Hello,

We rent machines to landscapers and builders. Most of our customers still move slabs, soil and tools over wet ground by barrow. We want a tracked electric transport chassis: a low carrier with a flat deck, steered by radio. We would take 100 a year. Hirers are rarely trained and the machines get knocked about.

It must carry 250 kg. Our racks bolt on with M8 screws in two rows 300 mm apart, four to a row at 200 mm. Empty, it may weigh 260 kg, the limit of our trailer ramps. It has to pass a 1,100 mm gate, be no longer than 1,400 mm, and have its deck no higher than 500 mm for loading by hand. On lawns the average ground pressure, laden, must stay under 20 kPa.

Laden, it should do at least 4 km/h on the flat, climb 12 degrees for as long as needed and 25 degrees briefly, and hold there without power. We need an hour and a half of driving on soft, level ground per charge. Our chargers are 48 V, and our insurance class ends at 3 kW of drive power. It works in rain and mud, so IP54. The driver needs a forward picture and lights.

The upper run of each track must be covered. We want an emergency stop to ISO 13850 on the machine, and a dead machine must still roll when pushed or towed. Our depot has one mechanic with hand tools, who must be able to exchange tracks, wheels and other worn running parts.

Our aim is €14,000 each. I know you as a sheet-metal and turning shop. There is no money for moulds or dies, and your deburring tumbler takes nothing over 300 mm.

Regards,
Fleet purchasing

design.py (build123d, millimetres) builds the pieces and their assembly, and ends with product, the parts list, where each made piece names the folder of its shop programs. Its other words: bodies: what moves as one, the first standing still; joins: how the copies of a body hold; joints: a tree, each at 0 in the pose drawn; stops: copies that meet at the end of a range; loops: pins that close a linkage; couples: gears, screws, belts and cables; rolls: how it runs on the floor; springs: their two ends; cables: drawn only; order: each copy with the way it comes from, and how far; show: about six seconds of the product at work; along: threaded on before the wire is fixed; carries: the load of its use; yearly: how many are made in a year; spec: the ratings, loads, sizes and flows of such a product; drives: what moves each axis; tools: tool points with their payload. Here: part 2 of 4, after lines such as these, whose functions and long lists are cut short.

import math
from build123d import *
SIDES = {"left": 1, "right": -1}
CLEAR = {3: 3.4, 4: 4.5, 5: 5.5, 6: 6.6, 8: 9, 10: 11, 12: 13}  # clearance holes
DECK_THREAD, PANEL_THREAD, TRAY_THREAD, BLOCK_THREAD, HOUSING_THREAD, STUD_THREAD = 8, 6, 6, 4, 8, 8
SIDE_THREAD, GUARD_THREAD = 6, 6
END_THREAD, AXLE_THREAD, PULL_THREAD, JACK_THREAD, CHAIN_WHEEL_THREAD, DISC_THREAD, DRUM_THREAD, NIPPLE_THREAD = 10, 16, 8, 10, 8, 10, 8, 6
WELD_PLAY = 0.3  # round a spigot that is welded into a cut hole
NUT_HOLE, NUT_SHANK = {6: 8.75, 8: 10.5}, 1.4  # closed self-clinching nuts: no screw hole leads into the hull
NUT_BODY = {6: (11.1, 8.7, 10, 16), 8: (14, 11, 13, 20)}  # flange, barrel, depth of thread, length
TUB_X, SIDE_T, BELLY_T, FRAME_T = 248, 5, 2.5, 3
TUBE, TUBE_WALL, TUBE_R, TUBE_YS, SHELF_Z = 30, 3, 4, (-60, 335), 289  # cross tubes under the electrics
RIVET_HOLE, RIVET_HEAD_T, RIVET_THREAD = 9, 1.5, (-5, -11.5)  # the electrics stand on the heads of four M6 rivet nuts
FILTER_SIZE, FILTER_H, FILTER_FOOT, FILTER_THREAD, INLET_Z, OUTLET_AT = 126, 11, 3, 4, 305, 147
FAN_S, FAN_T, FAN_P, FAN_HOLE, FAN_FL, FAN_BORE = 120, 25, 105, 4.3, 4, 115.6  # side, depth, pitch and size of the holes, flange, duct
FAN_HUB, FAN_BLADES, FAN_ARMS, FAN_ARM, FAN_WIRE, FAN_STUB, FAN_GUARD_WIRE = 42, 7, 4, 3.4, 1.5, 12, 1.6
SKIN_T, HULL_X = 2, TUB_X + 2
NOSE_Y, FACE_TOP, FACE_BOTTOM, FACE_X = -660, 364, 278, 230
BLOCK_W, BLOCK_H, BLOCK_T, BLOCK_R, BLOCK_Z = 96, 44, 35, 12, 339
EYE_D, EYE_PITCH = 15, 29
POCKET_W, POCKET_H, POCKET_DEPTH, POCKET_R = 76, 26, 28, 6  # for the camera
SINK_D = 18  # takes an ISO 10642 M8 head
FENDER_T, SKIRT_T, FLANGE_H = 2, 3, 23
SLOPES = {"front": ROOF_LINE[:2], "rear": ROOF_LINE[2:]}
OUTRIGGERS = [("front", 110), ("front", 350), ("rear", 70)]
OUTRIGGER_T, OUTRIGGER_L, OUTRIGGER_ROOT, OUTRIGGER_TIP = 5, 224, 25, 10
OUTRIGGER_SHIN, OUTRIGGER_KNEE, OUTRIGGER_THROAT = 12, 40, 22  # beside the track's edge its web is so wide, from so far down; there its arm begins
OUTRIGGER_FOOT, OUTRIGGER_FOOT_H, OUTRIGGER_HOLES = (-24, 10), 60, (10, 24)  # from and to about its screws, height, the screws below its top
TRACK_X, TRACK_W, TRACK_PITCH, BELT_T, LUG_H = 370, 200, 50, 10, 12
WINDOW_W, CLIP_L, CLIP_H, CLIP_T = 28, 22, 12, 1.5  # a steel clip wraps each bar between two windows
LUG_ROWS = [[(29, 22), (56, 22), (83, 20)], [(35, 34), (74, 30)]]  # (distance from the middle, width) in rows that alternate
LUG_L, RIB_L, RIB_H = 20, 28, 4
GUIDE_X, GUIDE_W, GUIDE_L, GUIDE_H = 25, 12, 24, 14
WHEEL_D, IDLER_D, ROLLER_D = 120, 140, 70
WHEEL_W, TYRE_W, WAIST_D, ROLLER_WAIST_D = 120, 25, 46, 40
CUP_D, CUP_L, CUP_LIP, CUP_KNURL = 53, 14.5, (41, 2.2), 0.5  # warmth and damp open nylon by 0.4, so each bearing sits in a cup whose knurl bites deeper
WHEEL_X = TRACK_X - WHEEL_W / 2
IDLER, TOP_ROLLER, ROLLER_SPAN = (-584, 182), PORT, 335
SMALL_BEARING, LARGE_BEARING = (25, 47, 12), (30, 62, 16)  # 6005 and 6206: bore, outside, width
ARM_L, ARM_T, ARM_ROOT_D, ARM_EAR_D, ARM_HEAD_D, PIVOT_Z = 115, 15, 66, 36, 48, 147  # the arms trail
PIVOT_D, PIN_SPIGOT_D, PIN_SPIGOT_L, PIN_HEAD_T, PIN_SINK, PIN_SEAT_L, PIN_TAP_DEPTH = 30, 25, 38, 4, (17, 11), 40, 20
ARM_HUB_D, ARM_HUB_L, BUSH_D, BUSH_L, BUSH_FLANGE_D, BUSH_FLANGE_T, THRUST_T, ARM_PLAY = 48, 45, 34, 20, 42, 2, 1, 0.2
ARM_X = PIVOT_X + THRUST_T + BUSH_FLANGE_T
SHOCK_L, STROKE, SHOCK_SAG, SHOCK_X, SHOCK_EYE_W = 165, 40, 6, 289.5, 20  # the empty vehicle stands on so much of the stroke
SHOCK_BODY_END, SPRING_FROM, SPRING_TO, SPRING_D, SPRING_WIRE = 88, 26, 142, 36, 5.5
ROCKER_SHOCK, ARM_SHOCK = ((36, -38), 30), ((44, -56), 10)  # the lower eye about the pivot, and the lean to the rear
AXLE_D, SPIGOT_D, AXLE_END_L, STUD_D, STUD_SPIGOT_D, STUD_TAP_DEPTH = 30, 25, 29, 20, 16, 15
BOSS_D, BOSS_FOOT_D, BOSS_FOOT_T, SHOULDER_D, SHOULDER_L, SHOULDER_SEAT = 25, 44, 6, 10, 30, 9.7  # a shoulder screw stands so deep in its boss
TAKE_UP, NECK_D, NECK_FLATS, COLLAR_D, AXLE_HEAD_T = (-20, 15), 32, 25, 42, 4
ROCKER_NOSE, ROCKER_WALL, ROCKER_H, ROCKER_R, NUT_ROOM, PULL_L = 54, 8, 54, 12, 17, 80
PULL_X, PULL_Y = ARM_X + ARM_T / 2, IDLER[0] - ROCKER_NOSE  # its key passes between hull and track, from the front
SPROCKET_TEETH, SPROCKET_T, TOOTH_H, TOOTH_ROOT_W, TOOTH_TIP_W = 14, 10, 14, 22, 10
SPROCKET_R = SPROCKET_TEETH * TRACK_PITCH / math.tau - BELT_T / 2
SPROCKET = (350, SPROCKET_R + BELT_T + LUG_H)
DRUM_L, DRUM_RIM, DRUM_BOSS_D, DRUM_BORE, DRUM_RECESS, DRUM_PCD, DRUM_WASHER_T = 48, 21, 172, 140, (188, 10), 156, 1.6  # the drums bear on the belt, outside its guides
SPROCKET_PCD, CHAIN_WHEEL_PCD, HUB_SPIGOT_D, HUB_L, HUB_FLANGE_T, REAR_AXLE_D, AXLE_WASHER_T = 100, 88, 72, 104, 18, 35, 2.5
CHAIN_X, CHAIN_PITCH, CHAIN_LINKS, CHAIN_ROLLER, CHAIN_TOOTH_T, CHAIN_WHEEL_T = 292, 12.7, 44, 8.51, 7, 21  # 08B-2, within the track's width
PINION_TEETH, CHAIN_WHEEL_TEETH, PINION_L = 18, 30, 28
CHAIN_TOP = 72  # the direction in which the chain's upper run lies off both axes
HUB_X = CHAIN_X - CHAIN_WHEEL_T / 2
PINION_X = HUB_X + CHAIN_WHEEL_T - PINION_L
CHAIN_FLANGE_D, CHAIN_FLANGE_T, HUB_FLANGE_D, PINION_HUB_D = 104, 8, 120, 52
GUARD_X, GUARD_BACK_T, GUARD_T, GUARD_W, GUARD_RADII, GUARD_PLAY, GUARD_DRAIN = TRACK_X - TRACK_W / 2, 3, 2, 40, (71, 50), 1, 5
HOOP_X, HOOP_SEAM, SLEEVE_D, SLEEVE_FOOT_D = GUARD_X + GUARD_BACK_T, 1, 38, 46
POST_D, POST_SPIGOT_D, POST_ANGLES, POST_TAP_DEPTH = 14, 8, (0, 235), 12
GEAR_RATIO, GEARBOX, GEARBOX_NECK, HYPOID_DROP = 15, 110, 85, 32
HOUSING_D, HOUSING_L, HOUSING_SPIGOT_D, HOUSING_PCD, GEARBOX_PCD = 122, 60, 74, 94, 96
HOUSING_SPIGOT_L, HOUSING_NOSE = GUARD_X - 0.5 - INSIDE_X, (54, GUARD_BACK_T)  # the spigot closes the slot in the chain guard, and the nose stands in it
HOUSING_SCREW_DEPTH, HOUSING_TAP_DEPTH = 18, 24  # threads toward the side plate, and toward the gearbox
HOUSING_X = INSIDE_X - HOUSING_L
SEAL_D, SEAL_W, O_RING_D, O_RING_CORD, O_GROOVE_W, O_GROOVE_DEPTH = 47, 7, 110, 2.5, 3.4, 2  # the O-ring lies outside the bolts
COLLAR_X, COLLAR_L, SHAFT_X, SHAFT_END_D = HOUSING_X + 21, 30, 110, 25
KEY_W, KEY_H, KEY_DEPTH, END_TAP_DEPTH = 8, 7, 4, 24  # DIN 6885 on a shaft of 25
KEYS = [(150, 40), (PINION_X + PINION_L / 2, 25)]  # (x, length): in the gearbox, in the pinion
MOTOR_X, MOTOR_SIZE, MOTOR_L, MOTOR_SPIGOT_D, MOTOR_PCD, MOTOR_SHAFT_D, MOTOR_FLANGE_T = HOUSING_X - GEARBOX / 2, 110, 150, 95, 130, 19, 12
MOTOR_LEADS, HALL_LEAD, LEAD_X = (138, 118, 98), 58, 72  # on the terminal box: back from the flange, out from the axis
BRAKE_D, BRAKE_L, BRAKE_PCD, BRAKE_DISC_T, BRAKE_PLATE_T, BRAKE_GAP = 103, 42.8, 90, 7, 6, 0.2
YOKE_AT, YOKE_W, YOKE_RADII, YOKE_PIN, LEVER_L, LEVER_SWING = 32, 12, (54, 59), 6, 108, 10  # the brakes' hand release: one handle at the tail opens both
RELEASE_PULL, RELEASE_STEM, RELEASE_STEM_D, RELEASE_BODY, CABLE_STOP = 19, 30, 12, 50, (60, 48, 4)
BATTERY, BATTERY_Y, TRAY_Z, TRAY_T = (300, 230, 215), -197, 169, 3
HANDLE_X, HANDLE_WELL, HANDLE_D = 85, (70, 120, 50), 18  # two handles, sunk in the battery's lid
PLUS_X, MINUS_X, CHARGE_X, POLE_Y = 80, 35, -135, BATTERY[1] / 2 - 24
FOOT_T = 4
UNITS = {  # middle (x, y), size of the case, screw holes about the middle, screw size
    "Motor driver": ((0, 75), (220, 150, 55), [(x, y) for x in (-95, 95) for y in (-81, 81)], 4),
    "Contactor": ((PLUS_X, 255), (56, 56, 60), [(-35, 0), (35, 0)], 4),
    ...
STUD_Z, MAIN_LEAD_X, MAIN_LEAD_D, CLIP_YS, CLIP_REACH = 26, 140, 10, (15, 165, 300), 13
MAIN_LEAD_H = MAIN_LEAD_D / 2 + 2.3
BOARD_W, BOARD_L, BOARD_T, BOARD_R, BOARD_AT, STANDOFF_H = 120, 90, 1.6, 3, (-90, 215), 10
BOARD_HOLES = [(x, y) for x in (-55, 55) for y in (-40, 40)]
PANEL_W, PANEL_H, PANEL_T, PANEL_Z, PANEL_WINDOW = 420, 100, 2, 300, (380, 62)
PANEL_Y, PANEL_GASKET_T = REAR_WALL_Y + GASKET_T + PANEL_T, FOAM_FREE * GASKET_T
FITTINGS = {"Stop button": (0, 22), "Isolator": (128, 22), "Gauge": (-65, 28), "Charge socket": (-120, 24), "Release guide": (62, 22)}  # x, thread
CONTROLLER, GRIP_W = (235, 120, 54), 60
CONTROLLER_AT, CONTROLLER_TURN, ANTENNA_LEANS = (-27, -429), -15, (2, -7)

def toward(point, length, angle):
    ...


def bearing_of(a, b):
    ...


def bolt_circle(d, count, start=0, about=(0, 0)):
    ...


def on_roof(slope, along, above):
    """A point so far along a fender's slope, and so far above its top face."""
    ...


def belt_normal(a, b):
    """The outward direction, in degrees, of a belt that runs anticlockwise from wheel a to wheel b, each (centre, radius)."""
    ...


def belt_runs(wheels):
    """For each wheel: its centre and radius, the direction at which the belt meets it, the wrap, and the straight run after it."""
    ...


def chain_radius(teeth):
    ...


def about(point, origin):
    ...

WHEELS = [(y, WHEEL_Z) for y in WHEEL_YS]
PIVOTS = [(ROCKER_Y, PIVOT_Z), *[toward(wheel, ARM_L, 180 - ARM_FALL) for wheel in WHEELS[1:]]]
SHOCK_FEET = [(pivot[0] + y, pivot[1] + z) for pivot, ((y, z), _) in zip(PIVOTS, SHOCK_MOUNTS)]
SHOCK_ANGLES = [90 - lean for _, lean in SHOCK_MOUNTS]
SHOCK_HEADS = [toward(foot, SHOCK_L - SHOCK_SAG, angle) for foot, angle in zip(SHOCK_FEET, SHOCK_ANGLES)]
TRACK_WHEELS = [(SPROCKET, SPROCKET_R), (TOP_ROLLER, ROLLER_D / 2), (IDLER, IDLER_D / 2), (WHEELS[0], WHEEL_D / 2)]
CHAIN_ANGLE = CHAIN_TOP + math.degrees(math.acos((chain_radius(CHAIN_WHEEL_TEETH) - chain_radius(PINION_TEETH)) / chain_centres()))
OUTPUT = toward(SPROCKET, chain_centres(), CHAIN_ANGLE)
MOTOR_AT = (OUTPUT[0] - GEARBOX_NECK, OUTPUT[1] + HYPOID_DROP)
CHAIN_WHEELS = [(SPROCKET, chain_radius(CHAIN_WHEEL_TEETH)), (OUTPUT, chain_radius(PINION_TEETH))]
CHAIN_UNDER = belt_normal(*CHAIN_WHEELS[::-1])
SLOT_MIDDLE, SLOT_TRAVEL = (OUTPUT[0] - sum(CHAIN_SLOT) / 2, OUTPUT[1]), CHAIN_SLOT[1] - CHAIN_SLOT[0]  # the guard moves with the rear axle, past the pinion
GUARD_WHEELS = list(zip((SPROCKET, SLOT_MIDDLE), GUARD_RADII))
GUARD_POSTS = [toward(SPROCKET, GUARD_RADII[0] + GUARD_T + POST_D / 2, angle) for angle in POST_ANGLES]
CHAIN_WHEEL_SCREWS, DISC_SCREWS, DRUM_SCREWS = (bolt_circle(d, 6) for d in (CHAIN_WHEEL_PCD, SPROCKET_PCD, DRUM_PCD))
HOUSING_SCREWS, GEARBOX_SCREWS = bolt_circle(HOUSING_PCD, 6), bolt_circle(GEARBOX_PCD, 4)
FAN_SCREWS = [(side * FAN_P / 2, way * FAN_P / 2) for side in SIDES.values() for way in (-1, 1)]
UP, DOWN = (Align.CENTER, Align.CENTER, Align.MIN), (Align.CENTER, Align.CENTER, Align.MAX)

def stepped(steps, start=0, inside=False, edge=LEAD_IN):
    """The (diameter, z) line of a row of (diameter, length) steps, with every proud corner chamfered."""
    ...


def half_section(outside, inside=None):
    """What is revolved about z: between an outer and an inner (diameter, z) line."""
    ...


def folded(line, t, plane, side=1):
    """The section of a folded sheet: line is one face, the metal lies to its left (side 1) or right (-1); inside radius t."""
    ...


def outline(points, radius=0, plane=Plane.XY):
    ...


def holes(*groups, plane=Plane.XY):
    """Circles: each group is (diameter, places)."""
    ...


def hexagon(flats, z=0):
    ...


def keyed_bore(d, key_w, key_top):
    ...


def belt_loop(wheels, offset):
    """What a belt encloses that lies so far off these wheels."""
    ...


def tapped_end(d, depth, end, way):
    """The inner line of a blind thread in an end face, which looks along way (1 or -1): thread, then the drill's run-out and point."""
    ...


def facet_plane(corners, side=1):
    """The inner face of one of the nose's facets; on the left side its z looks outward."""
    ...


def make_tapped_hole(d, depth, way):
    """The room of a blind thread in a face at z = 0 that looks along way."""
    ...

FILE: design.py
def make_outrigger():
    """Its foot lies on y = 0, and the fender on z = 0."""
    heel, toe = OUTRIGGER_FOOT
    over_track = [(OUTRIGGER_SHIN, -OUTRIGGER_FOOT_H), (OUTRIGGER_SHIN, -OUTRIGGER_KNEE), (OUTRIGGER_THROAT, -OUTRIGGER_ROOT),
                  (OUTRIGGER_L, -OUTRIGGER_TIP), (OUTRIGGER_L, -OUTRIGGER_FOOT_H)]
    with BuildPart() as bracket:
        extrude(folded([(heel, OUTRIGGER_L), (heel, 0), (toe, 0)], OUTRIGGER_T, Plane.XY), -OUTRIGGER_FOOT_H)
        extrude(outline(over_track, plane=Plane.YZ), toe - heel, both=True, mode=Mode.SUBTRACT)
        extrude(holes((CLEAR[SIDE_THREAD], [(0, -down) for down in OUTRIGGER_HOLES]), plane=Plane.XZ), -OUTRIGGER_T, mode=Mode.SUBTRACT)
    return bracket.part


# ---------------------------------------------------------------- running gear
def arm_holes(k):
    """For hub, stud and axle, about the k-th pivot."""
    return holes((ARM_HUB_D + WELD_PLAY, [(0, 0)]), (STUD_SPIGOT_D + WELD_PLAY, [about(SHOCK_FEET[k], PIVOTS[k])]), (SPIGOT_D + WELD_PLAY, [about(WHEELS[k], PIVOTS[k])]))


def make_arm_plate():
    ends = [((0, 0), ARM_ROOT_D / 2), (ARM_SHOCK[0], ARM_EAR_D / 2), (about(WHEELS[1], PIVOTS[1]), ARM_HEAD_D / 2)]
    with BuildPart() as plate:
        extrude(belt_loop(ends, 0), ARM_T)
        extrude(arm_holes(1), ARM_T, mode=Mode.SUBTRACT)
    return plate.part


PULL_AT = about((PULL_Y, IDLER[1]), PIVOTS[0])


def make_rocker_plate():
    (y, z), nose, rise = about(IDLER, PIVOTS[0]), PULL_AT[0] + ROCKER_R, ROCKER_H / 2 - ROCKER_R
    corners = [((nose, z - rise), ROCKER_R), (about(WHEELS[0], PIVOTS[0]), ARM_HEAD_D / 2), ((-ROCKER_R, z + rise), ROCKER_R), ((nose, z + rise), ROCKER_R)]
    with BuildPart() as plate:
        extrude(belt_loop(corners, 0), ARM_T)
        extrude(arm_holes(0), ARM_T, mode=Mode.SUBTRACT)
        with BuildSketch():
            with Locations((y - sum(TAKE_UP) / 2, z)):
                SlotCenterToCenter(TAKE_UP[1] - TAKE_UP[0], NECK_D)
                Rectangle(2 * ROCKER_NOSE, NECK_FLATS + WELD_PLAY, mode=Mode.INTERSECT)
            with Locations((PULL_AT[0] + ROCKER_WALL, z)):
                RectangleRounded(ROCKER_NOSE - ROCKER_WALL, NUT_ROOM, 1.5, align=(Align.MIN, Align.CENTER))
        extrude(amount=ARM_T, mode=Mode.SUBTRACT)
        extrude(holes((CLEAR[PULL_THREAD], [(z, ARM_T / 2)]), plane=Plane.YZ.offset(PULL_AT[0])), ROCKER_WALL, mode=Mode.SUBTRACT)
    return plate.part


def twin_wheel(d, waist):
    """A cup with a sealed 6005 is pressed into each side. The wheel is captive between their outer rings, with 0.6 of room for wet nylon to grow."""
    seat = (CUP_D - 0.1, CUP_L)
    return stepped([(d, TYRE_W), (waist, WHEEL_W - 2 * TYRE_W), (d, TYRE_W)], edge=2), stepped([seat, (32, WHEEL_W - 2 * CUP_L), seat], inside=True)


def spacer(outside, inside, length):
    return stepped([(outside, length)], edge=0.3), [(inside, 0), (inside, length)]


ARM_HUB = stepped([(ARM_HUB_D, ARM_HUB_L)]), stepped([(BUSH_D, ARM_HUB_L)], inside=True)
ROAD_WHEEL, IDLER_WHEEL, CARRIER_ROLLER = twin_wheel(WHEEL_D, WAIST_D), twin_wheel(IDLER_D, WAIST_D), twin_wheel(ROLLER_D, ROLLER_WAIST_D)
BEARING_CUP = stepped([(CUP_D, CUP_L)], -CUP_L), stepped([CUP_LIP, (SMALL_BEARING[1] - 0.03, CUP_L - CUP_LIP[1])], -CUP_L, inside=True)  # P7: the outer ring turns
WHEEL_SPACER = spacer(30, 26, WHEEL_W - 2 * SMALL_BEARING[2])
IDLER_COLLAR = (stepped([(COLLAR_D, 12), (AXLE_D + 1, WHEEL_X - ARM_X - ARM_T - 12)]), stepped([(SMALL_BEARING[0] + 0.1, WHEEL_X - ARM_X - ARM_T)], inside=True))
HUB_SPACER = spacer(SLEEVE_D, 31, HUB_L - 2 * LARGE_BEARING[2])
HUB_SEAT = (LARGE_BEARING[1] - 0.04, LARGE_BEARING[2] + 0.1)  # P7: the outer rings of two 6206 turn with the hub
DISC_AT = TRACK_X - SPROCKET_T / 2 - HUB_X
SPROCKET_HUB = (stepped([(HUB_SPIGOT_D - 0.05, CHAIN_WHEEL_T), (CHAIN_FLANGE_D, CHAIN_FLANGE_T), (HUB_FLANGE_D, HUB_FLANGE_T - CHAIN_FLANGE_T),
                         (76, DISC_AT - CHAIN_WHEEL_T - 2 * HUB_FLANGE_T), (HUB_FLANGE_D, HUB_FLANGE_T), (HUB_SPIGOT_D - 0.05, HUB_L - DISC_AT)]),
                stepped([HUB_SEAT, (50, HUB_L - 2 * HUB_SEAT[1]), HUB_SEAT], inside=True))
DRUM_GRIP = DRUM_L - DRUM_RECESS[1]
SPROCKET_DRUM = (stepped([(DRUM_BOSS_D, DRUM_L - DRUM_RIM), (2 * SPROCKET_R, DRUM_RIM)], edge=1), stepped([(DRUM_BORE, DRUM_GRIP), DRUM_RECESS], inside=True))


def make_arm_hub():
    with BuildPart() as hub:
        revolve(half_section(*ARM_HUB), Axis.Z)
        extrude(holes((NIPPLE_THREAD, [(0, ARM_HUB_L / 2)]), plane=Plane.YZ), ARM_HUB_D, mode=Mode.SUBTRACT)  # grease enters between the bushes
    return hub.part


def make_road_wheel():
    with BuildPart() as wheel:
        revolve(half_section(*ROAD_WHEEL), Axis.Z)
    return wheel.part


def make_carrier_roller():
    with BuildPart() as roller:
        revolve(half_section(*CARRIER_ROLLER), Axis.Z)
    return roller.part


def make_idler():
    with BuildPart() as idler:
        revolve(half_section(*IDLER_WHEEL), Axis.Z)
    return idler.part


def make_bearing_cup():
    with BuildPart() as cup:
        revolve(half_section(*BEARING_CUP), Axis.Z)
    return cup.part


def make_wheel_spacer():
    with BuildPart() as sleeve:
        revolve(half_section(*WHEEL_SPACER), Axis.Z)
    return sleeve.part


def make_idler_collar():
    with BuildPart() as collar:
        revolve(half_section(*IDLER_COLLAR), Axis.Z)
    return collar.part


def make_hub_spacer():
    with BuildPart() as sleeve:
        revolve(half_section(*HUB_SPACER), Axis.Z)
    return sleeve.part


def make_sprocket_hub():
    with BuildPart() as hub:
        revolve(half_section(*SPROCKET_HUB), Axis.Z)
        extrude(holes((CHAIN_WHEEL_THREAD, CHAIN_WHEEL_SCREWS), plane=Plane.XY.offset(CHAIN_WHEEL_T)), HUB_FLANGE_T, mode=Mode.SUBTRACT)
        extrude(holes((DISC_THREAD, DISC_SCREWS), plane=Plane.XY.offset(DISC_AT)), -HUB_FLANGE_T, mode=Mode.SUBTRACT)
    return hub.part


def make_track_sprocket():
    """The track's clips lie on its rim, and its teeth stand in the windows between them; as fitted, one points straight down."""
    with BuildPart() as sprocket:
        with BuildSketch():
            Circle(SPROCKET_R)
            with PolarLocations(SPROCKET_R, SPROCKET_TEETH, 270 - CHAIN_TOP):
                add(outline([(-6, -TOOTH_ROOT_W / 2), (2, -TOOTH_ROOT_W / 2), (TOOTH_H, -TOOTH_TIP_W / 2), (TOOTH_H, TOOTH_TIP_W / 2), (2, TOOTH_ROOT_W / 2), (-6, TOOTH_ROOT_W / 2)], 3))
        extrude(amount=SPROCKET_T)
        extrude(holes((HUB_SPIGOT_D + WELD_PLAY, [(0, 0)]), (CLEAR[DISC_THREAD], DISC_SCREWS), (CLEAR[DRUM_THREAD], DRUM_SCREWS), (32, bolt_circle(DRUM_PCD, 6, 30))), SPROCKET_T, mode=Mode.SUBTRACT)
    return sprocket.part


def make_sprocket_drum():
    with BuildPart() as drum:
        revolve(half_section(*SPROCKET_DRUM), Axis.Z)
        extrude(holes((CLEAR[DRUM_THREAD], DRUM_SCREWS)), DRUM_L, mode=Mode.SUBTRACT)
    return drum.part


def track_stations():
    """Where each bar lies: x runs along the track, y outward from its inner face, z across it."""
    runs = belt_runs([(centre, radius + BELT_T / 2) for centre, radius in TRACK_WHEELS])
    length = sum(radius * math.radians(wrap) + straight for _, radius, _, wrap, straight in runs)
    count, stations = round(length / TRACK_PITCH), []
    for k in range(count):
        left = (k + 0.5) * length / count
        for centre, radius, meets, wrap, straight in runs:
            arc = radius * math.radians(wrap)
            if left < arc + straight:
                normal = meets + math.degrees(min(left, arc) / radius)
                stations.append(Location(toward(toward(centre, radius - BELT_T / 2, normal), max(left - arc, 0), normal + 90), normal - 90))
                break
            left -= arc + straight
    return stations


def make_track_row(lugs):
    """One pitch's rib, lugs and guides."""
    def wedge(length, base, top):
        return [(-length / 2, base), (length / 2, base), (0.3 * length, top), (-0.3 * length, top)]

    with BuildPart() as row:
        extrude(outline(wedge(RIB_L, BELT_T - 4, BELT_T + RIB_H), plane=Plane.XY.offset(WINDOW_W / 2 + 2)), TRACK_W / 2 - WINDOW_W / 2 - 5)
        for middle, width in lugs:
            extrude(outline(wedge(LUG_L, BELT_T - 3, BELT_T + LUG_H), plane=Plane.XY.offset(middle)), width / 2, both=True)
        extrude(outline(wedge(GUIDE_L, 2, -GUIDE_H), plane=Plane.XY.offset(GUIDE_X)), GUIDE_W / 2, both=True)
        mirror(about=Plane.XY)
    return row.part


def make_track():
    bars = track_stations()
    with BuildPart() as track:
        extrude(belt_loop(TRACK_WHEELS, BELT_T), TRACK_W / 2, both=True)
        extrude(belt_loop(TRACK_WHEELS, 0), TRACK_W / 2, both=True, mode=Mode.SUBTRACT)
        extrude(belt_loop(TRACK_WHEELS, CLIP_H), WINDOW_W / 2, both=True, mode=Mode.SUBTRACT)
        with Locations(*bars), Locations((0, CLIP_H / 2)):
            Box(CLIP_L - 2 * CLIP_T, CLIP_H - 2 * CLIP_T, WINDOW_W + 2)
        for k, lugs in enumerate(LUG_ROWS):
            with Locations(*bars[k::len(LUG_ROWS)]):
                add(make_track_row(lugs))
    return track.part


def make_track_clips():
    """The sprocket's rim and teeth meet only these."""
    with BuildPart() as clips:
        with Locations(*track_stations()), Locations((0, CLIP_H / 2)):
            Box(CLIP_L, CLIP_H, WINDOW_W)
            Box(CLIP_L - 2 * CLIP_T, CLIP_H - 2 * CLIP_T, WINDOW_W, mode=Mode.SUBTRACT)
    return clips.part


def make_shock_eye(z):
    with BuildPart() as eye:
        extrude(holes((24, [(0, z)]), plane=Plane.XZ), SHOCK_EYE_W / 2 - 0.1, both=True)
        extrude(holes((10.1, [(0, z)]), plane=Plane.XZ), SHOCK_EYE_W, both=True, mode=Mode.SUBTRACT)
    return eye.part


def make_shock_body():
    """z runs from the upper eye to the lower."""
    with BuildPart() as body:
        revolve(half_section(stepped([(17, 12), (SPRING_D, SPRING_FROM - 20), (24, SHOCK_BODY_END - SPRING_FROM)], 8),
                             [(0, 8), (0, 28), (20, 28), (20, SHOCK_BODY_END - 6), (10.1, SHOCK_BODY_END - 6), (10.1, SHOCK_BODY_END)]), Axis.Z)
        add(make_shock_eye(0))
    return body.part


def make_shock_rod():
    with BuildPart() as rod:
        revolve(half_section(stepped([(19.9, 8), (10, SPRING_TO - SHOCK_BODY_END + 6), (SPRING_D, 5), (17, SHOCK_L - SPRING_TO - 13)], SHOCK_BODY_END - 14)), Axis.Z)
        add(make_shock_eye(SHOCK_L))
    return rod.part


def make_shock_spring():
    with BuildPart() as spring:
        Cylinder(SPRING_D / 2, SPRING_TO - SPRING_FROM - SHOCK_SAG, align=UP)
        Hole(SPRING_D / 2 - SPRING_WIRE)
    return spring.part


def make_bump_rubber():
    top = SHOCK_BODY_END + STROKE
    with BuildPart() as rubber:
        revolve(half_section(stepped([(21, SPRING_TO - top)], top, edge=2), [(10, top), (10, SPRING_TO)]), Axis.Z)
    return rubber.part


# ---------------------------------------------------------------- drive
BEARING_DEPTH = COLLAR_X + COLLAR_L + LARGE_BEARING[2] - HOUSING_X
HOUSING_END = HOUSING_L + HOUSING_SPIGOT_L + HOUSING_NOSE[1]
HOUSING = (stepped([(HOUSING_D, HOUSING_L), (HOUSING_SPIGOT_D, HOUSING_SPIGOT_L), HOUSING_NOSE]),
           stepped([(LARGE_BEARING[1], BEARING_DEPTH), (42, HOUSING_END - BEARING_DEPTH - SEAL_W - 0.5), (SEAL_D, SEAL_W + 0.5)], inside=True))
SHAFT_SEAT_D = LARGE_BEARING[0] + 0.01  # k6 in the 6206 bearings
DRIVE_SHAFT = stepped([(SHAFT_END_D - 0.02, COLLAR_X - 18 - SHAFT_X), (SHAFT_SEAT_D, 18), (36, COLLAR_L), (SHAFT_SEAT_D, PINION_X - COLLAR_X - COLLAR_L), (SHAFT_END_D - 0.02, PINION_L - 0.4)], SHAFT_X)
HOUSING_SPACER = spacer(LARGE_BEARING[1] - 1, 55, COLLAR_L)
GUARD_POST = stepped([(POST_D, GUARD_W), (POST_SPIGOT_D, GUARD_T)], edge=0.3)
AXLE_SLEEVE = stepped([(SLEEVE_FOOT_D, GUARD_X - TUB_X), (SLEEVE_D, HUB_X - GUARD_X)]), stepped([(LARGE_BEARING[0] + 0.2, HUB_X - TUB_X)], inside=True)


def make_bearing_housing():
    with BuildPart() as housing:
        revolve(half_section(*HOUSING), Axis.Z)
        with BuildSketch(Plane.XY.offset(HOUSING_L)):
            Circle((O_RING_D + O_RING_CORD + O_GROOVE_W) / 2)
            Circle((O_RING_D + O_RING_CORD - O_GROOVE_W) / 2, mode=Mode.SUBTRACT)
        extrude(amount=-O_GROOVE_DEPTH, mode=Mode.SUBTRACT)
        with Locations(*[(x, y, HOUSING_L) for x, y in HOUSING_SCREWS]):
            add(make_tapped_hole(HOUSING_THREAD, HOUSING_SCREW_DEPTH, 1), mode=Mode.SUBTRACT)
        with Locations(*GEARBOX_SCREWS):
            add(make_tapped_hole(HOUSING_THREAD, HOUSING_TAP_DEPTH, -1), mode=Mode.SUBTRACT)
    return housing.part


def make_housing_spacer():
    with BuildPart() as sleeve:
        revolve(half_section(*HOUSING_SPACER), Axis.Z)
    return sleeve.part


def make_drive_shaft():
    """z is the distance from the vehicle's middle."""
    with BuildPart() as shaft:
        revolve(half_section(DRIVE_SHAFT, [(0, SHAFT_X), *tapped_end(END_THREAD, END_TAP_DEPTH, DRIVE_SHAFT[-1][1], 1)]), Axis.Z)
        with BuildSketch(Plane.YZ.offset(SHAFT_END_D / 2 - KEY_DEPTH)):
            for middle, length in KEYS:
                with Locations((0, middle)):
                    SlotOverall(length, KEY_W, rotation=90)
        extrude(amount=KEY_DEPTH, mode=Mode.SUBTRACT)
    return shaft.part


def guard_outline():
    with BuildSketch() as shape:
        add(belt_loop(GUARD_WHEELS, GUARD_T))
        for post, angle in zip(GUARD_POSTS, POST_ANGLES):
            SlotCenterPoint(toward(post, -POST_D / 2, angle), post, POST_D + 4)
    return shape.sketch


def make_axle_sleeve():
    with BuildPart() as sleeve:
        revolve(half_section(*AXLE_SLEEVE), Axis.Z)
    return sleeve.part


def make_guard_back():
    """Back, hoop and cover make a closed case, with a drain at its lowest point."""
    with BuildPart() as back:
        extrude(guard_outline(), GUARD_BACK_T)
        with BuildSketch():
            with Locations(SLOT_MIDDLE):
                SlotCenterToCenter(SLOT_TRAVEL, HOUSING_NOSE[0] + 0.5)
        extrude(amount=GUARD_BACK_T, mode=Mode.SUBTRACT)
        extrude(holes((SLEEVE_D + WELD_PLAY, [SPROCKET]), (CLEAR[GUARD_THREAD], GUARD_POSTS), (GUARD_DRAIN, [toward(SPROCKET, GUARD_RADII[0] - 1 - GUARD_DRAIN / 2, 270)])),
                GUARD_BACK_T, mode=Mode.SUBTRACT)
    return back.part


def make_guard_hoop():
    """Its ends meet under the chain's lower run, and are welded shut."""
    lower = belt_normal(*GUARD_WHEELS[::-1])
    ends = [toward(centre, radius, lower) for centre, radius in GUARD_WHEELS]
    with BuildPart() as hoop:
        extrude(belt_loop(GUARD_WHEELS, GUARD_T), GUARD_W)
        extrude(belt_loop(GUARD_WHEELS, 0), GUARD_W, mode=Mode.SUBTRACT)
        with Locations(Location(toward(ends[0], math.dist(*ends) / 2, bearing_of(*ends)), lower)):
            Box(4 * GUARD_T, HOOP_SEAM, GUARD_W, align=UP, mode=Mode.SUBTRACT)
    return hoop.part


def make_guard_cover():
    with BuildPart() as cover:
        extrude(guard_outline(), GUARD_T)
        extrude(holes((HUB_FLANGE_D + 2 * GUARD_PLAY, [SPROCKET]), (POST_SPIGOT_D + WELD_PLAY, GUARD_POSTS)), GUARD_T, mode=Mode.SUBTRACT)
    return cover.part


def make_guard_post():
    with BuildPart() as post:
        revolve(half_section(GUARD_POST, [*tapped_end(GUARD_THREAD, POST_TAP_DEPTH, 0, -1), (0, GUARD_POST[-1][1])]), Axis.Z)
    return post.part


def chain_teeth(teeth):
    """An 08B sprocket's outline, with a gap on +x."""
    radius, seat = chain_radius(teeth), 0.505 * CHAIN_ROLLER
    with BuildSketch() as wheel:
        Circle(radius + 4)
        with PolarLocations(radius, teeth):
            Circle(seat, mode=Mode.SUBTRACT)
            Polygon((-1, -seat + 0.15), (5, -seat - 1.8), (5, seat + 1.8), (-1, seat - 0.15), align=None, mode=Mode.SUBTRACT)
    return wheel.sketch


def make_duplex_rim(teeth):
    with BuildPart() as rim:
        Cylinder(chain_radius(teeth) - 7, CHAIN_WHEEL_T, align=UP)
        with BuildSketch(Plane.XY, Plane.XY.offset(CHAIN_WHEEL_T - CHAIN_TOOTH_T)):
            add(chain_teeth(teeth))
        extrude(amount=CHAIN_TOOTH_T)
    return rim.part


def make_chain_wheel():
    with BuildPart() as wheel:
        add(make_duplex_rim(CHAIN_WHEEL_TEETH))
        extrude(holes((HUB_SPIGOT_D, [(0, 0)]), (CLEAR[CHAIN_WHEEL_THREAD], CHAIN_WHEEL_SCREWS)), CHAIN_WHEEL_T, mode=Mode.SUBTRACT)
    return wheel.part


def make_chain_pinion():
    with BuildPart() as pinion:
        revolve(half_section(stepped([(PINION_HUB_D, PINION_L)])), Axis.Z)
        with Locations((0, 0, HUB_X - PINION_X)):
            add(make_duplex_rim(PINION_TEETH))
        extrude(keyed_bore(SHAFT_END_D, KEY_W, SHAFT_END_D / 2 + 3.3), PINION_L, mode=Mode.SUBTRACT)
    return pinion.part


def chain_pins():
    """The pins in their order, from where the upper run leaves the chain wheel."""
    run = belt_runs(CHAIN_WHEELS)[0][4] / CHAIN_PITCH
    wrap = (CHAIN_UNDER - CHAIN_TOP) % 360 * PINION_TEETH / 360
    wheel, pinion = CHAIN_WHEELS
    pins = []
    for k in range(CHAIN_LINKS):
        if k < run:
            pins.append(toward(toward(*wheel, CHAIN_TOP), k * CHAIN_PITCH, CHAIN_TOP + 90))
        elif k < run + wrap:
            pins.append(toward(*pinion, CHAIN_TOP + (k - run) * 360 / PINION_TEETH))
        elif k < 2 * run + wrap:
            pins.append(toward(toward(*pinion, CHAIN_UNDER), (k - run - wrap) * CHAIN_PITCH, CHAIN_UNDER + 90))
        else:
            pins.append(toward(*wheel, CHAIN_UNDER + (k - 2 * run - wrap) * 360 / CHAIN_WHEEL_TEETH))
    return pins


PINION_TURN = bearing_of(OUTPUT, min(chain_pins(), key=lambda pin: math.dist(pin, toward(*CHAIN_WHEELS[1], CHAIN_ANGLE))))


def make_chain():
    pins = chain_pins()
    links = [Location(((a[0] + b[0]) / 2, (a[1] + b[1]) / 2), bearing_of(a, b)) for a, b in zip(pins, pins[1:] + pins[:1])]
    with BuildPart() as chain:
        for row, face, t in ((links[1::2], 0, 1.2), (links[::2], 1.5, 1.6), (links[::2], 10.9, 1.6), (links[1::2], 13.7, 1.6)):
            with BuildSketch(Plane.XY.offset(face)):
                with Locations(*row):
                    SlotCenterToCenter(CHAIN_PITCH, 11.8)
            extrude(amount=t)
        extrude(holes((CHAIN_ROLLER, pins), plane=Plane.XY.offset(3.1)), 7.8)
        extrude(holes((4.45, pins)), 16.5)
        mirror(about=Plane.XY)
    return chain.part


def make_gearbox_case(side):
    """z runs along the output, x to the rear; the motor's axis lies above the output."""
    middle, rise = -GEARBOX / 2, side * HYPOID_DROP
    mouth = Plane((-GEARBOX_NECK, rise, middle), x_dir=(0, 1, 0), z_dir=(1, 0, 0))
    with BuildPart() as case:
        with BuildSketch():
            RectangleRounded(GEARBOX, GEARBOX, 20)
        extrude(amount=-GEARBOX)
        Cylinder(LARGE_BEARING[1] / 2 - 0.02, COLLAR_X - LARGE_BEARING[2] - HOUSING_X - 0.2, align=UP)  # its spigot keeps the bearings in
        with BuildSketch(mouth):
            RectangleRounded(MOTOR_SIZE, MOTOR_SIZE, 8)
        extrude(amount=18)
        extrude(holes((78, [(0, 0)]), plane=mouth), GEARBOX_NECK - 30)
        extrude(holes((84, [(0, 0)]), plane=Plane.XY.offset(-12)), 24 - GEARBOX, mode=Mode.SUBTRACT)
        extrude(holes((44.1, [(0, 0)]), (CLEAR[8], GEARBOX_SCREWS)), GEARBOX, both=True, mode=Mode.SUBTRACT)
        extrude(holes((MOTOR_SPIGOT_D, [(0, 0)]), plane=mouth), 5, mode=Mode.SUBTRACT)
        extrude(holes((8, bolt_circle(MOTOR_PCD, 4, 45)), plane=mouth), 18, mode=Mode.SUBTRACT)
        extrude(holes((32.1, [(0, 0)]), plane=mouth), GEARBOX_NECK - 20, mode=Mode.SUBTRACT)
    return case.part


def make_gearbox_output():
    with BuildPart() as output:
        revolve(half_section(stepped([(44, 12.2), (50, GEARBOX / 2 - 1.7), (82, 10), (50, GEARBOX / 2 - 32.7), (44, 12.2), (36, 3)], -GEARBOX)), Axis.Z)
        extrude(keyed_bore(SHAFT_END_D, KEY_W, SHAFT_END_D / 2 + 3.3), GEARBOX, both=True, mode=Mode.SUBTRACT)
    return output.part

def make_gearbox_input():
    """z runs out of the gearbox, along the motor."""
    with BuildPart() as quill:
        revolve(half_section(stepped([(20, 16), (32, 36)], -58)), Axis.Z)
        extrude(keyed_bore(MOTOR_SHAFT_D, 6, 12.3), -38, mode=Mode.SUBTRACT)
    return quill.part


def make_motor_case():
    """The flange lies on z = 0, the terminal box at +x."""
    with BuildPart() as case:
        with BuildSketch():
            RectangleRounded(MOTOR_SIZE, MOTOR_SIZE, 8)
        extrude(amount=MOTOR_FLANGE_T)
        with BuildSketch():
            RegularPolygon(MOTOR_SIZE / 2 - 1, 8, major_radius=False, rotation=22.5)
        extrude(amount=MOTOR_L)
        Cylinder(MOTOR_SPIGOT_D / 2 - 0.02, 4, align=DOWN)
        with Locations((MOTOR_SIZE / 2 - 2, 0, (MOTOR_LEADS[0] + HALL_LEAD) / 2)):
            Box(32, 40, MOTOR_LEADS[0] - HALL_LEAD + 20, align=(Align.MIN, Align.CENTER, Align.CENTER))
        extrude(holes((CLEAR[8], bolt_circle(MOTOR_PCD, 4, 45))), MOTOR_FLANGE_T, mode=Mode.SUBTRACT)
        extrude(holes((5, bolt_circle(BRAKE_PCD, 3, 60)), plane=Plane.XY.offset(MOTOR_L)), -12, mode=Mode.SUBTRACT)
        revolve(half_section(stepped([(25.1, 22), (61, MOTOR_L - 36), (25.1, 18)], -4, edge=0)), Axis.Z, mode=Mode.SUBTRACT)
    return case.part


def make_motor_rotor():
    """Sold with a key at each end."""
    with BuildPart() as rotor:
        revolve(half_section(stepped([(MOTOR_SHAFT_D, 32), (25, 22.2), (60, MOTOR_L - 36.4), (25, 17.7), (MOTOR_SHAFT_D, 24)], -36)), Axis.Z)
        with Locations((9, 0, -20), (9, 0, MOTOR_L + 11)):
            Box(6, 6, 18)
    return rotor.part


def make_brake_body():
    low, screws = BRAKE_DISC_T + BRAKE_PLATE_T + BRAKE_GAP, bolt_circle(BRAKE_PCD, 3, 60)
    with BuildPart() as body:
        revolve(half_section(stepped([(BRAKE_D, BRAKE_L - low)], low, edge=1), [(31, low), (31, BRAKE_L)]), Axis.Z)
        extrude(holes((9, screws)), low)
        extrude(holes((5.3, screws)), BRAKE_L, mode=Mode.SUBTRACT)
        for way in (-1, 1):
            extrude(holes((YOKE_PIN + 0.1, [(0, YOKE_AT)]), plane=Plane.XZ.offset(way * BRAKE_D / 2)), -way * (YOKE_PIN + 0.5), mode=Mode.SUBTRACT)
    return body.part


def make_brake_yoke():
    """Tilted on its two pins, it draws the plate off the disc; the bolts that do so are inside the brake"""
    inner, outer = YOKE_RADII
    with BuildPart() as yoke:
        with BuildSketch():
            Circle(outer)
            Circle(inner, mode=Mode.SUBTRACT)
            with Locations((YOKE_W / 2, 0)):
                Rectangle(outer, 2 * outer, align=(Align.MIN, Align.CENTER), mode=Mode.SUBTRACT)
        extrude(amount=YOKE_W / 2, both=True)
        for way in (-1, 1):
            extrude(holes((YOKE_PIN, [(0, 0)]), plane=Plane.XZ.offset(way * (BRAKE_D / 2 - YOKE_PIN))), way * (inner + 1 - BRAKE_D / 2 + YOKE_PIN))
        extrude(holes((YOKE_PIN, [(0, 0)]), plane=Plane.YZ), -outer, mode=Mode.SUBTRACT)
    return yoke.part


def make_brake_lever():
    """It screws into the yoke, and the cable's nipple lies behind its eye."""
    inner, outer = YOKE_RADII
    with BuildPart() as lever:
        extrude(holes((YOKE_PIN, [(0, 0)]), plane=Plane.YZ.offset(-inner)), inner - outer)
        extrude(holes((8, [(0, 0)]), plane=Plane.YZ.offset(-outer)), outer - LEVER_L - 6)
        extrude(holes((2.5, [(-LEVER_L, 0)])), 8, both=True, mode=Mode.SUBTRACT)
    return lever.part


def make_brake_plate():
    with BuildPart() as plate:
        extrude(holes((BRAKE_D - 1, [(0, 0)]), plane=Plane.XY.offset(BRAKE_DISC_T)), BRAKE_PLATE_T)
        extrude(holes((31, [(0, 0)]), (9.4, bolt_circle(BRAKE_PCD, 3, 60))), BRAKE_L, mode=Mode.SUBTRACT)
    return plate.part


def make_brake_disc():
    with BuildPart() as disc:
        Cylinder(BRAKE_PCD / 2 - 5.5, BRAKE_DISC_T, align=UP)
        Cylinder(15, 20, align=UP)
        extrude(keyed_bore(MOTOR_SHAFT_D, 6, 12.3), 20, mode=Mode.SUBTRACT)
    return disc.part


# ---------------------------------------------------------------- standard parts
def shank(d, length):
    return [(d - 1.2, -length), (d, 0.6 - length), (d, 0)]


def make_cap_screw(d, length):
    head, key = {4: (7, 3), 5: (8.5, 4), 6: (10, 5), 8: (13, 6), 10: (16, 8)}[d]
    with BuildPart() as screw:
        revolve(half_section([*shank(d, length), (head, 0), (head, 0.9 * d), (head - 0.2 * d, d)]), Axis.Z)
        extrude(hexagon(key, d), -0.55 * d, mode=Mode.SUBTRACT)
    return screw.part


def make_button_screw(d, length):
    head, height, key = {3: (5.7, 1.65, 2), 6: (10.5, 3.3, 4), 8: (14, 4.4, 5)}[d]
    with BuildPart() as screw:
        revolve(half_section([*shank(d, length), (head, 0), (head, 0.15 * height), (0.85 * head, 0.6 * height), (0.5 * head, height)]), Axis.Z)
        extrude(hexagon(key, height), -0.6 * height, mode=Mode.SUBTRACT)
    return screw.part


def make_countersunk_screw(d, length):
    with BuildPart() as screw:
        revolve(half_section([*shank(d, length)[:2], (d, (d - SINK_D) / 2), (SINK_D - 0.1, -0.05)]), Axis.Z)
        extrude(hexagon(5), -3, mode=Mode.SUBTRACT)
    return screw.part


def make_hexagon_bolt(d, length):
    flats, height = {10: (16, 6.4)}[d]
    with BuildPart() as bolt:
        revolve(half_section(stepped([(1.16 * flats, height)], edge=0.08 * flats)), Axis.Z)
        extrude(hexagon(flats), height, mode=Mode.INTERSECT)
        revolve(half_section(shank(d, length)), Axis.Z)
    return bolt.part


def make_flange_bolt(length):
    """DIN 6921, M8."""
    with BuildPart() as bolt:
        extrude(hexagon(13), 8.1)
        revolve(half_section([(15.1, 0), (15.1, 7.3), (12.4, 8.1)]), Axis.Z, mode=Mode.INTERSECT)
        revolve(half_section([*shank(8, length), (18, 0), (18, 1.2), (13, 2.3)]), Axis.Z)
    return bolt.part


def make_closed_nut(d):
    """Its flange seats on the back of the sheet, at z = 0."""
    flange, barrel, depth, length = NUT_BODY[d]
    with BuildPart() as nut:
        revolve(half_section(stepped([(NUT_HOLE[d], NUT_SHANK), (flange, 4), (barrel, length - 4 - NUT_SHANK)], -NUT_SHANK, edge=0.2),
                             [*tapped_end(d, depth, -NUT_SHANK, -1), (0, length - NUT_SHANK)]), Axis.Z)
    return nut.part


def make_rivet_nut():
    """As set: its neck has folded to a collar behind the tube's wall."""
    start, end = RIVET_THREAD
    with BuildPart() as nut:
        revolve(half_section(stepped([(RIVET_HOLE - 0.1, -end - TUBE_WALL - 1.7), (12, 1.7), (RIVET_HOLE, TUBE_WALL), (13, RIVET_HEAD_T)], end, edge=0.3),
                             [(TRAY_THREAD, end), (TRAY_THREAD, start), (7.2, start), (7.2, RIVET_HEAD_T)]), Axis.Z)
    return nut.part


def make_nut(d, flats, height, collar=0):
    with BuildPart() as nut:
        revolve(half_section(stepped([(1.16 * flats, height)], edge=min(0.08 * flats, 0.3 * height))), Axis.Z)
        extrude(hexagon(flats), height, mode=Mode.INTERSECT)
        if collar:
            revolve(half_section([(0.94 * flats, height), (0.94 * flats, height + 0.6 * collar), (0.8 * flats, height + collar)]), Axis.Z)
        Hole(d / 2)
    return nut.part


def make_washer(bore, outside, t):
    with BuildPart() as washer:
        Cylinder(outside / 2, t, align=UP)
        Hole(bore / 2)
    return washer.part


def make_shoulder_screw():
    with BuildPart() as screw:
        revolve(half_section(stepped([(8, 10.2), (6.25, 2.8), (SHOULDER_D, SHOULDER_L), (16, 7)], -13, edge=0.3)), Axis.Z)
        extrude(hexagon(5, SHOULDER_L + 7), -4.2, mode=Mode.SUBTRACT)
    return screw.part


def make_bearing_ring(size, outer):
    bore, outside, width = size
    split_d = bore + 0.32 * (outside - bore)
    big, small = (outside, split_d + 0.6) if outer else (split_d, bore)
    with BuildPart() as ring:
        revolve(half_section(stepped([(big, width)], edge=0.5 if outer else 0), stepped([(small, width)], inside=True, edge=0 if outer else 0.5)), Axis.Z)
    return ring.part


def make_key(length):
    with BuildPart() as key:
        with BuildSketch():
            SlotOverall(length, KEY_W)
        extrude(amount=KEY_H)
        chamfer(key.edges().group_by(Axis.Z)[0] + key.edges().group_by(Axis.Z)[-1], 0.3)
    return key.part


def make_shaft_seal():
    """Its dust lip is at z = 0, and its open side faces the bearings."""
    r, out = LARGE_BEARING[0] / 2, SEAL_D / 2
    with BuildPart() as seal:
        revolve(outline([(r, 0.3), (r + 1.5, 0), (out - 0.6, 0), (out, 0.7), (out, SEAL_W - 0.7), (out - 0.6, SEAL_W), (out - 2.3, SEAL_W), (out - 2.3, 2), (r + 2.3, 2),
                         (r + 2.5, 6.5), (r + 1.6, 6.5), (r, 5), (r + 1.4, 1.6), (r, 0.7)], plane=Plane.XZ), Axis.Z)
    return seal.part


def make_o_ring(bore):
    with BuildPart() as ring:
        Torus((bore + O_RING_CORD) / 2, O_RING_CORD / 2)
    return ring.part


def make_grease_nipple():
    """DIN 71412 A."""
    with BuildPart() as nipple:
        extrude(hexagon(7), 3)
        revolve(half_section([*shank(NIPPLE_THREAD, 5.5), (6, 3), (4.9, 4.4), (4.9, 5.8), (6.5, 6.8), (6.5, 7.9), (3.2, 10.5)], [(2.5, -5.5), (2.5, 3), (0, 3), (0, 10.5)]), Axis.Z)
    return nipple.part


def make_standoff():
    with BuildPart() as standoff:
        extrude(hexagon(5.5), STANDOFF_H)
        Cylinder(1.5, 6, align=DOWN)
        extrude(holes((3, [(0, 0)]), plane=Plane.XY.offset(STANDOFF_H)), -6, mode=Mode.SUBTRACT)
    return standoff.part


def make_cable_clip():
    with BuildPart() as clip:
        with BuildSketch(Plane.XZ):
            with Locations((0, MAIN_LEAD_H)):
                Circle(MAIN_LEAD_H)
            Rectangle(CLIP_REACH + 6, 1.8, align=Align.MIN)
            with Locations((0, MAIN_LEAD_H)):
                Circle(MAIN_LEAD_D / 2 + 0.1, mode=Mode.SUBTRACT)
        extrude(amount=6, both=True)
        extrude(holes((5.3, [(CLIP_REACH, 0)])), 2, mode=Mode.SUBTRACT)
    return clip.part


def make_wall_clip():
    """Its pad lies on z = 0; the leads pass along x."""
    with BuildPart() as clip:
        Box(25, 28, 2, align=UP)
        Box(10, 26, 12.5, align=UP)
        with Locations((0, 0, 2.5)):
            Box(10, 23, 8.5, align=UP, mode=Mode.SUBTRACT)
    return clip.part


def make_pivot_bush():
    """Sold oversize, for a seat of H7."""
    start = BUSH_FLANGE_T - BUSH_L
    with BuildPart() as bush:
        revolve(half_section(stepped([(BUSH_D, -start), (BUSH_FLANGE_D, BUSH_FLANGE_T)], start), stepped([(PIVOT_D, BUSH_L)], start, inside=True)), Axis.Z)
    return bush.part


# ---------------------------------------------------------------- bought electrics
TERMINAL_L = 8
DRIVER_AT, DRIVER_SIZE = UNITS["Motor driver"][:2]
TERMINALS = {  # (x, y, z) of each terminal's middle, about the unit's middle
    "Motor driver": [*[(side * DRIVER_SIZE[0] / 2, MOTOR_AT[0] - back - DRIVER_AT[1], STUD_Z) for side in SIDES.values() for back in (*MOTOR_LEADS, HALL_LEAD)],
                     (PLUS_X, DRIVER_SIZE[1] / 2, STUD_Z), (MINUS_X, DRIVER_SIZE[1] / 2, STUD_Z), (-75, 55, DRIVER_SIZE[2] - 4), (-55, 55, DRIVER_SIZE[2] - 4)],
    "Contactor": [(0, -28, STUD_Z), (0, 28, STUD_Z), (-28, -20, 46)],
    "Fuse holder": [(-30, 0, 30), (30, 14, MAIN_LEAD_H)],
    "Control fuse": [(0, -10, 20), (0, 10, 20)],
    "Converter": [(-20, -12, 28), (20, -12, 28), (20, 12, 28), (-20, 12, 28)],
    "Receiver": [],
}


def make_unit(name):
    """A closed case on a flange, with its terminals."""
    _, size, screws, d = UNITS[name]
    with BuildPart() as unit:
        Box(*size, align=UP)
        fillet(unit.edges().filter_by(Axis.Z), 3)
        Box(*(max(size[k] - 8, 2 * max(screw[k] for screw in screws) + 11) for k in (0, 1)), FOOT_T, align=UP)
        for terminal in TERMINALS[name]:
            with Locations(terminal):
                Box(2 * TERMINAL_L - 2, 2 * TERMINAL_L - 2, 2 * TERMINAL_L - 2)
        extrude(holes((CLEAR[d], screws)), FOOT_T, mode=Mode.SUBTRACT)
    return unit.part


def make_battery():
    with BuildPart() as battery:
        Box(*BATTERY, align=UP)
        fillet(battery.edges().filter_by(Axis.Z), 8)
        with Locations(*[(x, POLE_Y, BATTERY[2]) for x in (PLUS_X, MINUS_X, CHARGE_X)]):
            Box(18, 18, 15, align=UP)
        with Locations(*[(side * HANDLE_X, 0, BATTERY[2]) for side in SIDES.values()]):
            Box(*HANDLE_WELL, align=DOWN, mode=Mode.SUBTRACT)
        extrude(holes((HANDLE_D, [(side * HANDLE_X, BATTERY[2] - HANDLE_D / 2 - 1) for side in SIDES.values()]), plane=Plane.XZ), HANDLE_WELL[1] / 2, both=True)
    return battery.part


def make_fan_frame():
    with BuildPart() as frame:
        with BuildSketch(Plane.XY, Plane.XY.offset(FAN_T - FAN_FL)):
            RectangleRounded(FAN_S, FAN_S, (FAN_S - FAN_P) * 0.42)
        extrude(amount=FAN_FL)
        with Locations((0, 0, FAN_T / 2)):
            Cylinder(FAN_S / 2 - 0.2, FAN_T)
            Cylinder(FAN_BORE / 2, FAN_T, mode=Mode.SUBTRACT)
        with Locations((0, 0, FAN_ARM / 2)):
            Cylinder(FAN_HUB / 2, FAN_ARM)  # motor's base, with the circuit board inside
        reach = (FAN_BORE + 1 - FAN_HUB) / 2 + 1
        for k in range(FAN_ARMS):
            with Locations(Location((0, 0, 0), (0, 0, 360 / FAN_ARMS * k - 90)) * Location((FAN_HUB / 2 - 1 + reach / 2, 0, FAN_ARM / 2))):
                Box(reach, 2 * FAN_WIRE + 1.4, FAN_ARM)
        with Locations(*[(x, y, FAN_T / 2) for x in (-FAN_P / 2, FAN_P / 2) for y in (-FAN_P / 2, FAN_P / 2)]):
            Cylinder(FAN_HOLE / 2, FAN_T, mode=Mode.SUBTRACT)
        with Locations((0, -FAN_HUB / 2 + 1 - FAN_S / 2, FAN_WIRE / 2)):
            Box(2 * FAN_WIRE + 0.1, FAN_S, FAN_WIRE + 0.1, mode=Mode.SUBTRACT)  # the leads' channel, out through the flange
    return frame.part


def make_fan_rotor():
    low, high = FAN_ARM + 0.4, FAN_T - 0.5
    tall, tip = high - low - 0.8, FAN_BORE / 2 - 0.012 * FAN_S - 0.1
    with BuildPart() as blade:
        for r, lean in ((FAN_HUB / 2 - 0.6, 48), (tip + 2, 28)):
            c, s = math.cos(math.radians(lean)), math.sin(math.radians(lean))
            half = tall / s / 2 * 0.94
            with BuildSketch(Plane((r, 0, (low + high) / 2), (0, c, s), (1, 0, 0))):
                with BuildLine():
                    ThreePointArc((-half, 0), (0, half * 0.14 + 0.5 + FAN_S / 150), (half, 0))
                    ThreePointArc((half, 0), (0, half * 0.14), (-half, 0))
                make_face()
        loft()
        with Locations((0, 0, (low + high) / 2)):
            Cylinder(tip, high - low, mode=Mode.INTERSECT)
    with BuildPart() as rotor:
        with Locations((0, 0, (low + high) / 2)):
            Cylinder(FAN_HUB / 2, high - low)
        fillet(rotor.edges().group_by(Axis.Z)[-1], FAN_HUB * 0.04)
        for k in range(FAN_BLADES):
            add(blade.part.rotate(Axis.Z, 360 / FAN_BLADES * k))
    return rotor.part


def make_fan_leads():
    start, end = -FAN_HUB / 2 + 0.9, -FAN_S / 2 - FAN_STUB  # they go on in the harness
    with BuildPart() as leads:
        with Locations(*[Location((x, (start + end) / 2, FAN_WIRE / 2), (90, 0, 0)) for x in (-FAN_WIRE / 2, FAN_WIRE / 2)]):
            Cylinder(FAN_WIRE / 2 - 0.02, start - end)
    return leads.part


def make_fan_guard():
    """Wire rings on two crossed bars, with an eye at each screw."""
    with BuildPart() as guard:
        with BuildSketch(Plane.XY.offset(FAN_GUARD_WIRE)):
            for radius in range(57, 5, -9):
                Circle(radius + FAN_GUARD_WIRE / 2)
                Circle(radius - FAN_GUARD_WIRE / 2, mode=Mode.SUBTRACT)
            for turn in (45, -45):
                Rectangle(math.hypot(FAN_P, FAN_P) - 8, FAN_GUARD_WIRE, rotation=turn)
        extrude(amount=FAN_GUARD_WIRE)
        extrude(holes((13, FAN_SCREWS)), FAN_GUARD_WIRE)
        extrude(holes((CLEAR[FILTER_THREAD], FAN_SCREWS)), FAN_GUARD_WIRE, mode=Mode.SUBTRACT)
    return guard.part


def make_filter_guard():
    """A foot with four screw holes, and a louvred lid that clips on over the mat."""
    with BuildPart() as guard:
        with BuildSketch():
            RectangleRounded(FILTER_SIZE, FILTER_SIZE, 5)
        extrude(amount=FILTER_H)
        extrude(holes((FAN_BORE, [(0, 0)])), FILTER_H - 2, mode=Mode.SUBTRACT)
        with BuildSketch(Plane.XY.offset(FILTER_H)):
            with GridLocations(0, 10, 1, 11):
                Rectangle(FAN_BORE, 7)
            Circle(FAN_BORE / 2 - 1, mode=Mode.INTERSECT)
        extrude(amount=-2, mode=Mode.SUBTRACT)
        with Locations(Plane.XY.offset(FILTER_H)), Locations(*FAN_SCREWS):
            CounterBoreHole(CLEAR[FILTER_THREAD] / 2, 5, FILTER_H - FILTER_FOOT)
    return guard.part


def make_filter_mat():
    with BuildPart() as mat:
        Cylinder(FAN_BORE / 2, FILTER_H - 2, align=UP)
    return mat.part


def make_control_board():
    with BuildPart() as board:
        with BuildSketch():
            RectangleRounded(BOARD_W, BOARD_L, BOARD_R)
        extrude(amount=BOARD_T)
        extrude(holes((3.2, BOARD_HOLES)), BOARD_T, mode=Mode.SUBTRACT)
    return board.part


def make_fitting(steps, start, cup=None):
    """A round panel fitting: its flange seats on z = 0; cup is (diameter, depth) of a hollow in its front."""
    with BuildPart() as fitting:
        revolve(half_section(stepped(steps, start)), Axis.Z)
        if cup:
            with Locations((0, 0, start + sum(length for _, length in steps))):
                Cylinder(cup[0] / 2, cup[1], align=DOWN, mode=Mode.SUBTRACT)
    return fitting.part


def make_stop_head():
    with BuildPart() as head:
        revolve(half_section([(18, 10), (18, 20), (38, 20), (40, 22), (40, 30), (34, 36), (20, 39)]), Axis.Z)
    return head.part


def make_stop_nut():
    with BuildPart() as nut:
        with Locations((0, 0, -PANEL_T)):
            Cylinder(29 / 2, 6, align=DOWN)
        with PolarLocations(29 / 2, 12):
            Hole(1.45)
        Hole(FITTINGS["Stop button"][1] / 2)
    return nut.part


def make_stop_contacts():
    with BuildPart() as contacts:
        with Locations((0, 0, -13)):
            Box(29.5, 29.5, 6, align=DOWN)
        with Locations((0, 0, -19)), GridLocations(10, 0, 2, 1):
            Box(9.7, 38, 28, align=DOWN)
    return contacts.part


def make_isolator():
    """It goes in from behind; its body seats on the back of the panel."""
    with BuildPart() as isolator:
        revolve(half_section(stepped([(54, 48), (FITTINGS["Isolator"][1], 16)], -48 - PANEL_T)), Axis.Z)
        extrude(holes((14, bolt_circle(24, 2)), plane=Plane.XY.offset(-48 - PANEL_T)), -14)
    return isolator.part


def make_isolator_knob():
    with BuildPart() as knob:
        with Locations((0, 0, 16 - PANEL_T)):
            Cylinder(12, 8, align=UP)
            Box(50, 10, 20, align=UP)
        fillet(knob.edges().group_by(Axis.Z)[-1], 3)
    return knob.part


def make_release_guide():
    """Both sheaths end in its bore; its detent and switch are inside."""
    with BuildPart() as guide:
        revolve(half_section(stepped([(FITTINGS["Release guide"][1], RELEASE_BODY), (30, 5)], -RELEASE_BODY)), Axis.Z)
        Hole(RELEASE_STEM_D / 2 + 0.05)
    return guide.part


def make_release_handle():
    with BuildPart() as handle:
        revolve(half_section(stepped([(RELEASE_STEM_D, RELEASE_STEM + 5), (18, 18)], -RELEASE_STEM)), Axis.Z)
        with BuildSketch(Plane.YZ):
            with Locations((0, 28)):
                RectangleRounded(20, 12, 4)
        extrude(amount=27, both=True)
    return handle.part


def make_lamp_reflector():
    with BuildPart() as reflector:
        revolve(half_section([(34, -10), (34, 4)], [(0, -10), (0, -5), (8, -5), (8, -7), (14, -7), (26, -2), (32, 4)]), Axis.Z)
    return reflector.part


def make_lamp_lens():
    with BuildPart() as lens:
        revolve(half_section([(34, 4), (34, 6), (22, 7.5), (8, 8)]), Axis.Z)
    return lens.part


def make_camera():
    """A sealed module: one lens between two LEDs."""
    with BuildPart() as camera:
        with BuildSketch():
            RectangleRounded(POCKET_W - 1, POCKET_H - 1, POCKET_R)
        extrude(amount=POCKET_DEPTH)
        extrude(holes((EYE_D - 0.4, [(k * EYE_PITCH, 0) for k in (-1, 0, 1)])), BLOCK_T - 1)
    return camera.part


def make_controller():
    """The hand controller: a case with a screen between two raised grips, each with a stick and a hinged antenna."""
    width, depth, height = CONTROLLER
    with BuildPart() as controller:
        grip = outline([(-depth / 2, 0), (depth / 2, 0), (depth / 2, height + 4), (0, height + 12), (-depth / 2, height - 8)], 20, Plane.YZ.offset(width / 2))
        extrude(grip, -GRIP_W)
        fillet(controller.edges().filter_by(Axis.X, reverse=True), 16)
        mirror(about=Plane.YZ)
        with BuildSketch(Plane.YZ):
            with Locations((0, (height + 5) / 2)):
                RectangleRounded(depth - 8, height - 5, 14)
        extrude(amount=(width - GRIP_W) / 2, both=True)
        with Locations((0, 0, height)):
            Box(width - 2 * GRIP_W - 10, 76, 2, mode=Mode.SUBTRACT)
        for side, lean in zip(SIDES.values(), ANTENNA_LEANS):
            with Locations((side * (width - GRIP_W) / 2, 0, height)):
                Cone(15, 13, 13, align=UP)
                Cylinder(4, 19, align=UP)
            with Locations(Location((side * (width - GRIP_W) / 2, depth / 2 - 8, height - 14), (0, lean, 0))):
                Cylinder(6, 44, align=UP)
                Cone(5.5, 3, 152, align=UP)
    return controller.part


# ---------------------------------------------------------------- placing
def across(side, x, at=(0, 0), turn=0):
    """On that side of the vehicle, x from its middle: z points outward, and the piece's x lies turn degrees from the rear."""
    return Location(Plane((side * x, *at), x_dir=(0, *toward((0, 0), 1, turn)), z_dir=(side, 0, 0)))


def inward(side, x, at=(0, 0), turn=0):
    return across(-side, -x, at, turn)


def upright(side, x, t=0, at=(0, 0)):
    """A piece drawn in the vehicle's y and z, t thick, whose inner face lies x from the middle."""
    return across(1, x if side > 0 else -x - t, at)


def lengthwise(x, y, z, way, side=1):
    """z points to the rear (way 1) or to the front (-1), and x to that side."""
    return Location(Plane((x, y, z), x_dir=(side, 0, 0), z_dir=(0, way, 0)))


def both(x, places=((0, 0),), turn=0, facing=across):
    return [facing(side, x, at, turn) for side in SIDES.values() for at in places]


def bearings(x, width, size, places):
    """A pair in each wheel: the inner one, then the outer."""
    return [across(side, face, at) for side in SIDES.values() for at in places for face in (x, x + width - size[2])]


def on_motor(back=0, screws=((0, 0),)):
    return [lengthwise(side * MOTOR_X, MOTOR_AT[0] - back, MOTOR_AT[1], -1, side) * Pos(*at) for side in SIDES.values() for at in screws]


def on_panel(x, out=0, z=0):
    return lengthwise(x, PANEL_Y + out, PANEL_Z + z, 1)


def on_face(x, z, out=0, way=-1):
    return lengthwise(x, NOSE_Y - out, z, way)


def facet_place(corners, side):
    return Location(facet_plane(corners, side)) * Pos(0, 0, 0 if side > 0 else -SKIN_T)


def shock_places(along=0):
    downs = [(0, *toward((0, 0), -1, angle)) for angle in SHOCK_ANGLES]
    return [Location(Plane((side * SHOCK_X, *head), x_dir=(0, -down[2], down[1]), z_dir=down)) * Pos(0, 0, along) for side in SIDES.values() for head, down in zip(SHOCK_HEADS, downs)]


def outrigger_places():
    return [Location(Plane((side * TUB_X, *on_roof(slope, along, -FENDER_T)), x_dir=(0, *toward((0, 0), -side, bearing_of(*SLOPES[slope]))),
                           z_dir=(0, *toward((0, 0), 1, bearing_of(*SLOPES[slope]) + 90)))) for side in SIDES.values() for slope, along in OUTRIGGERS]
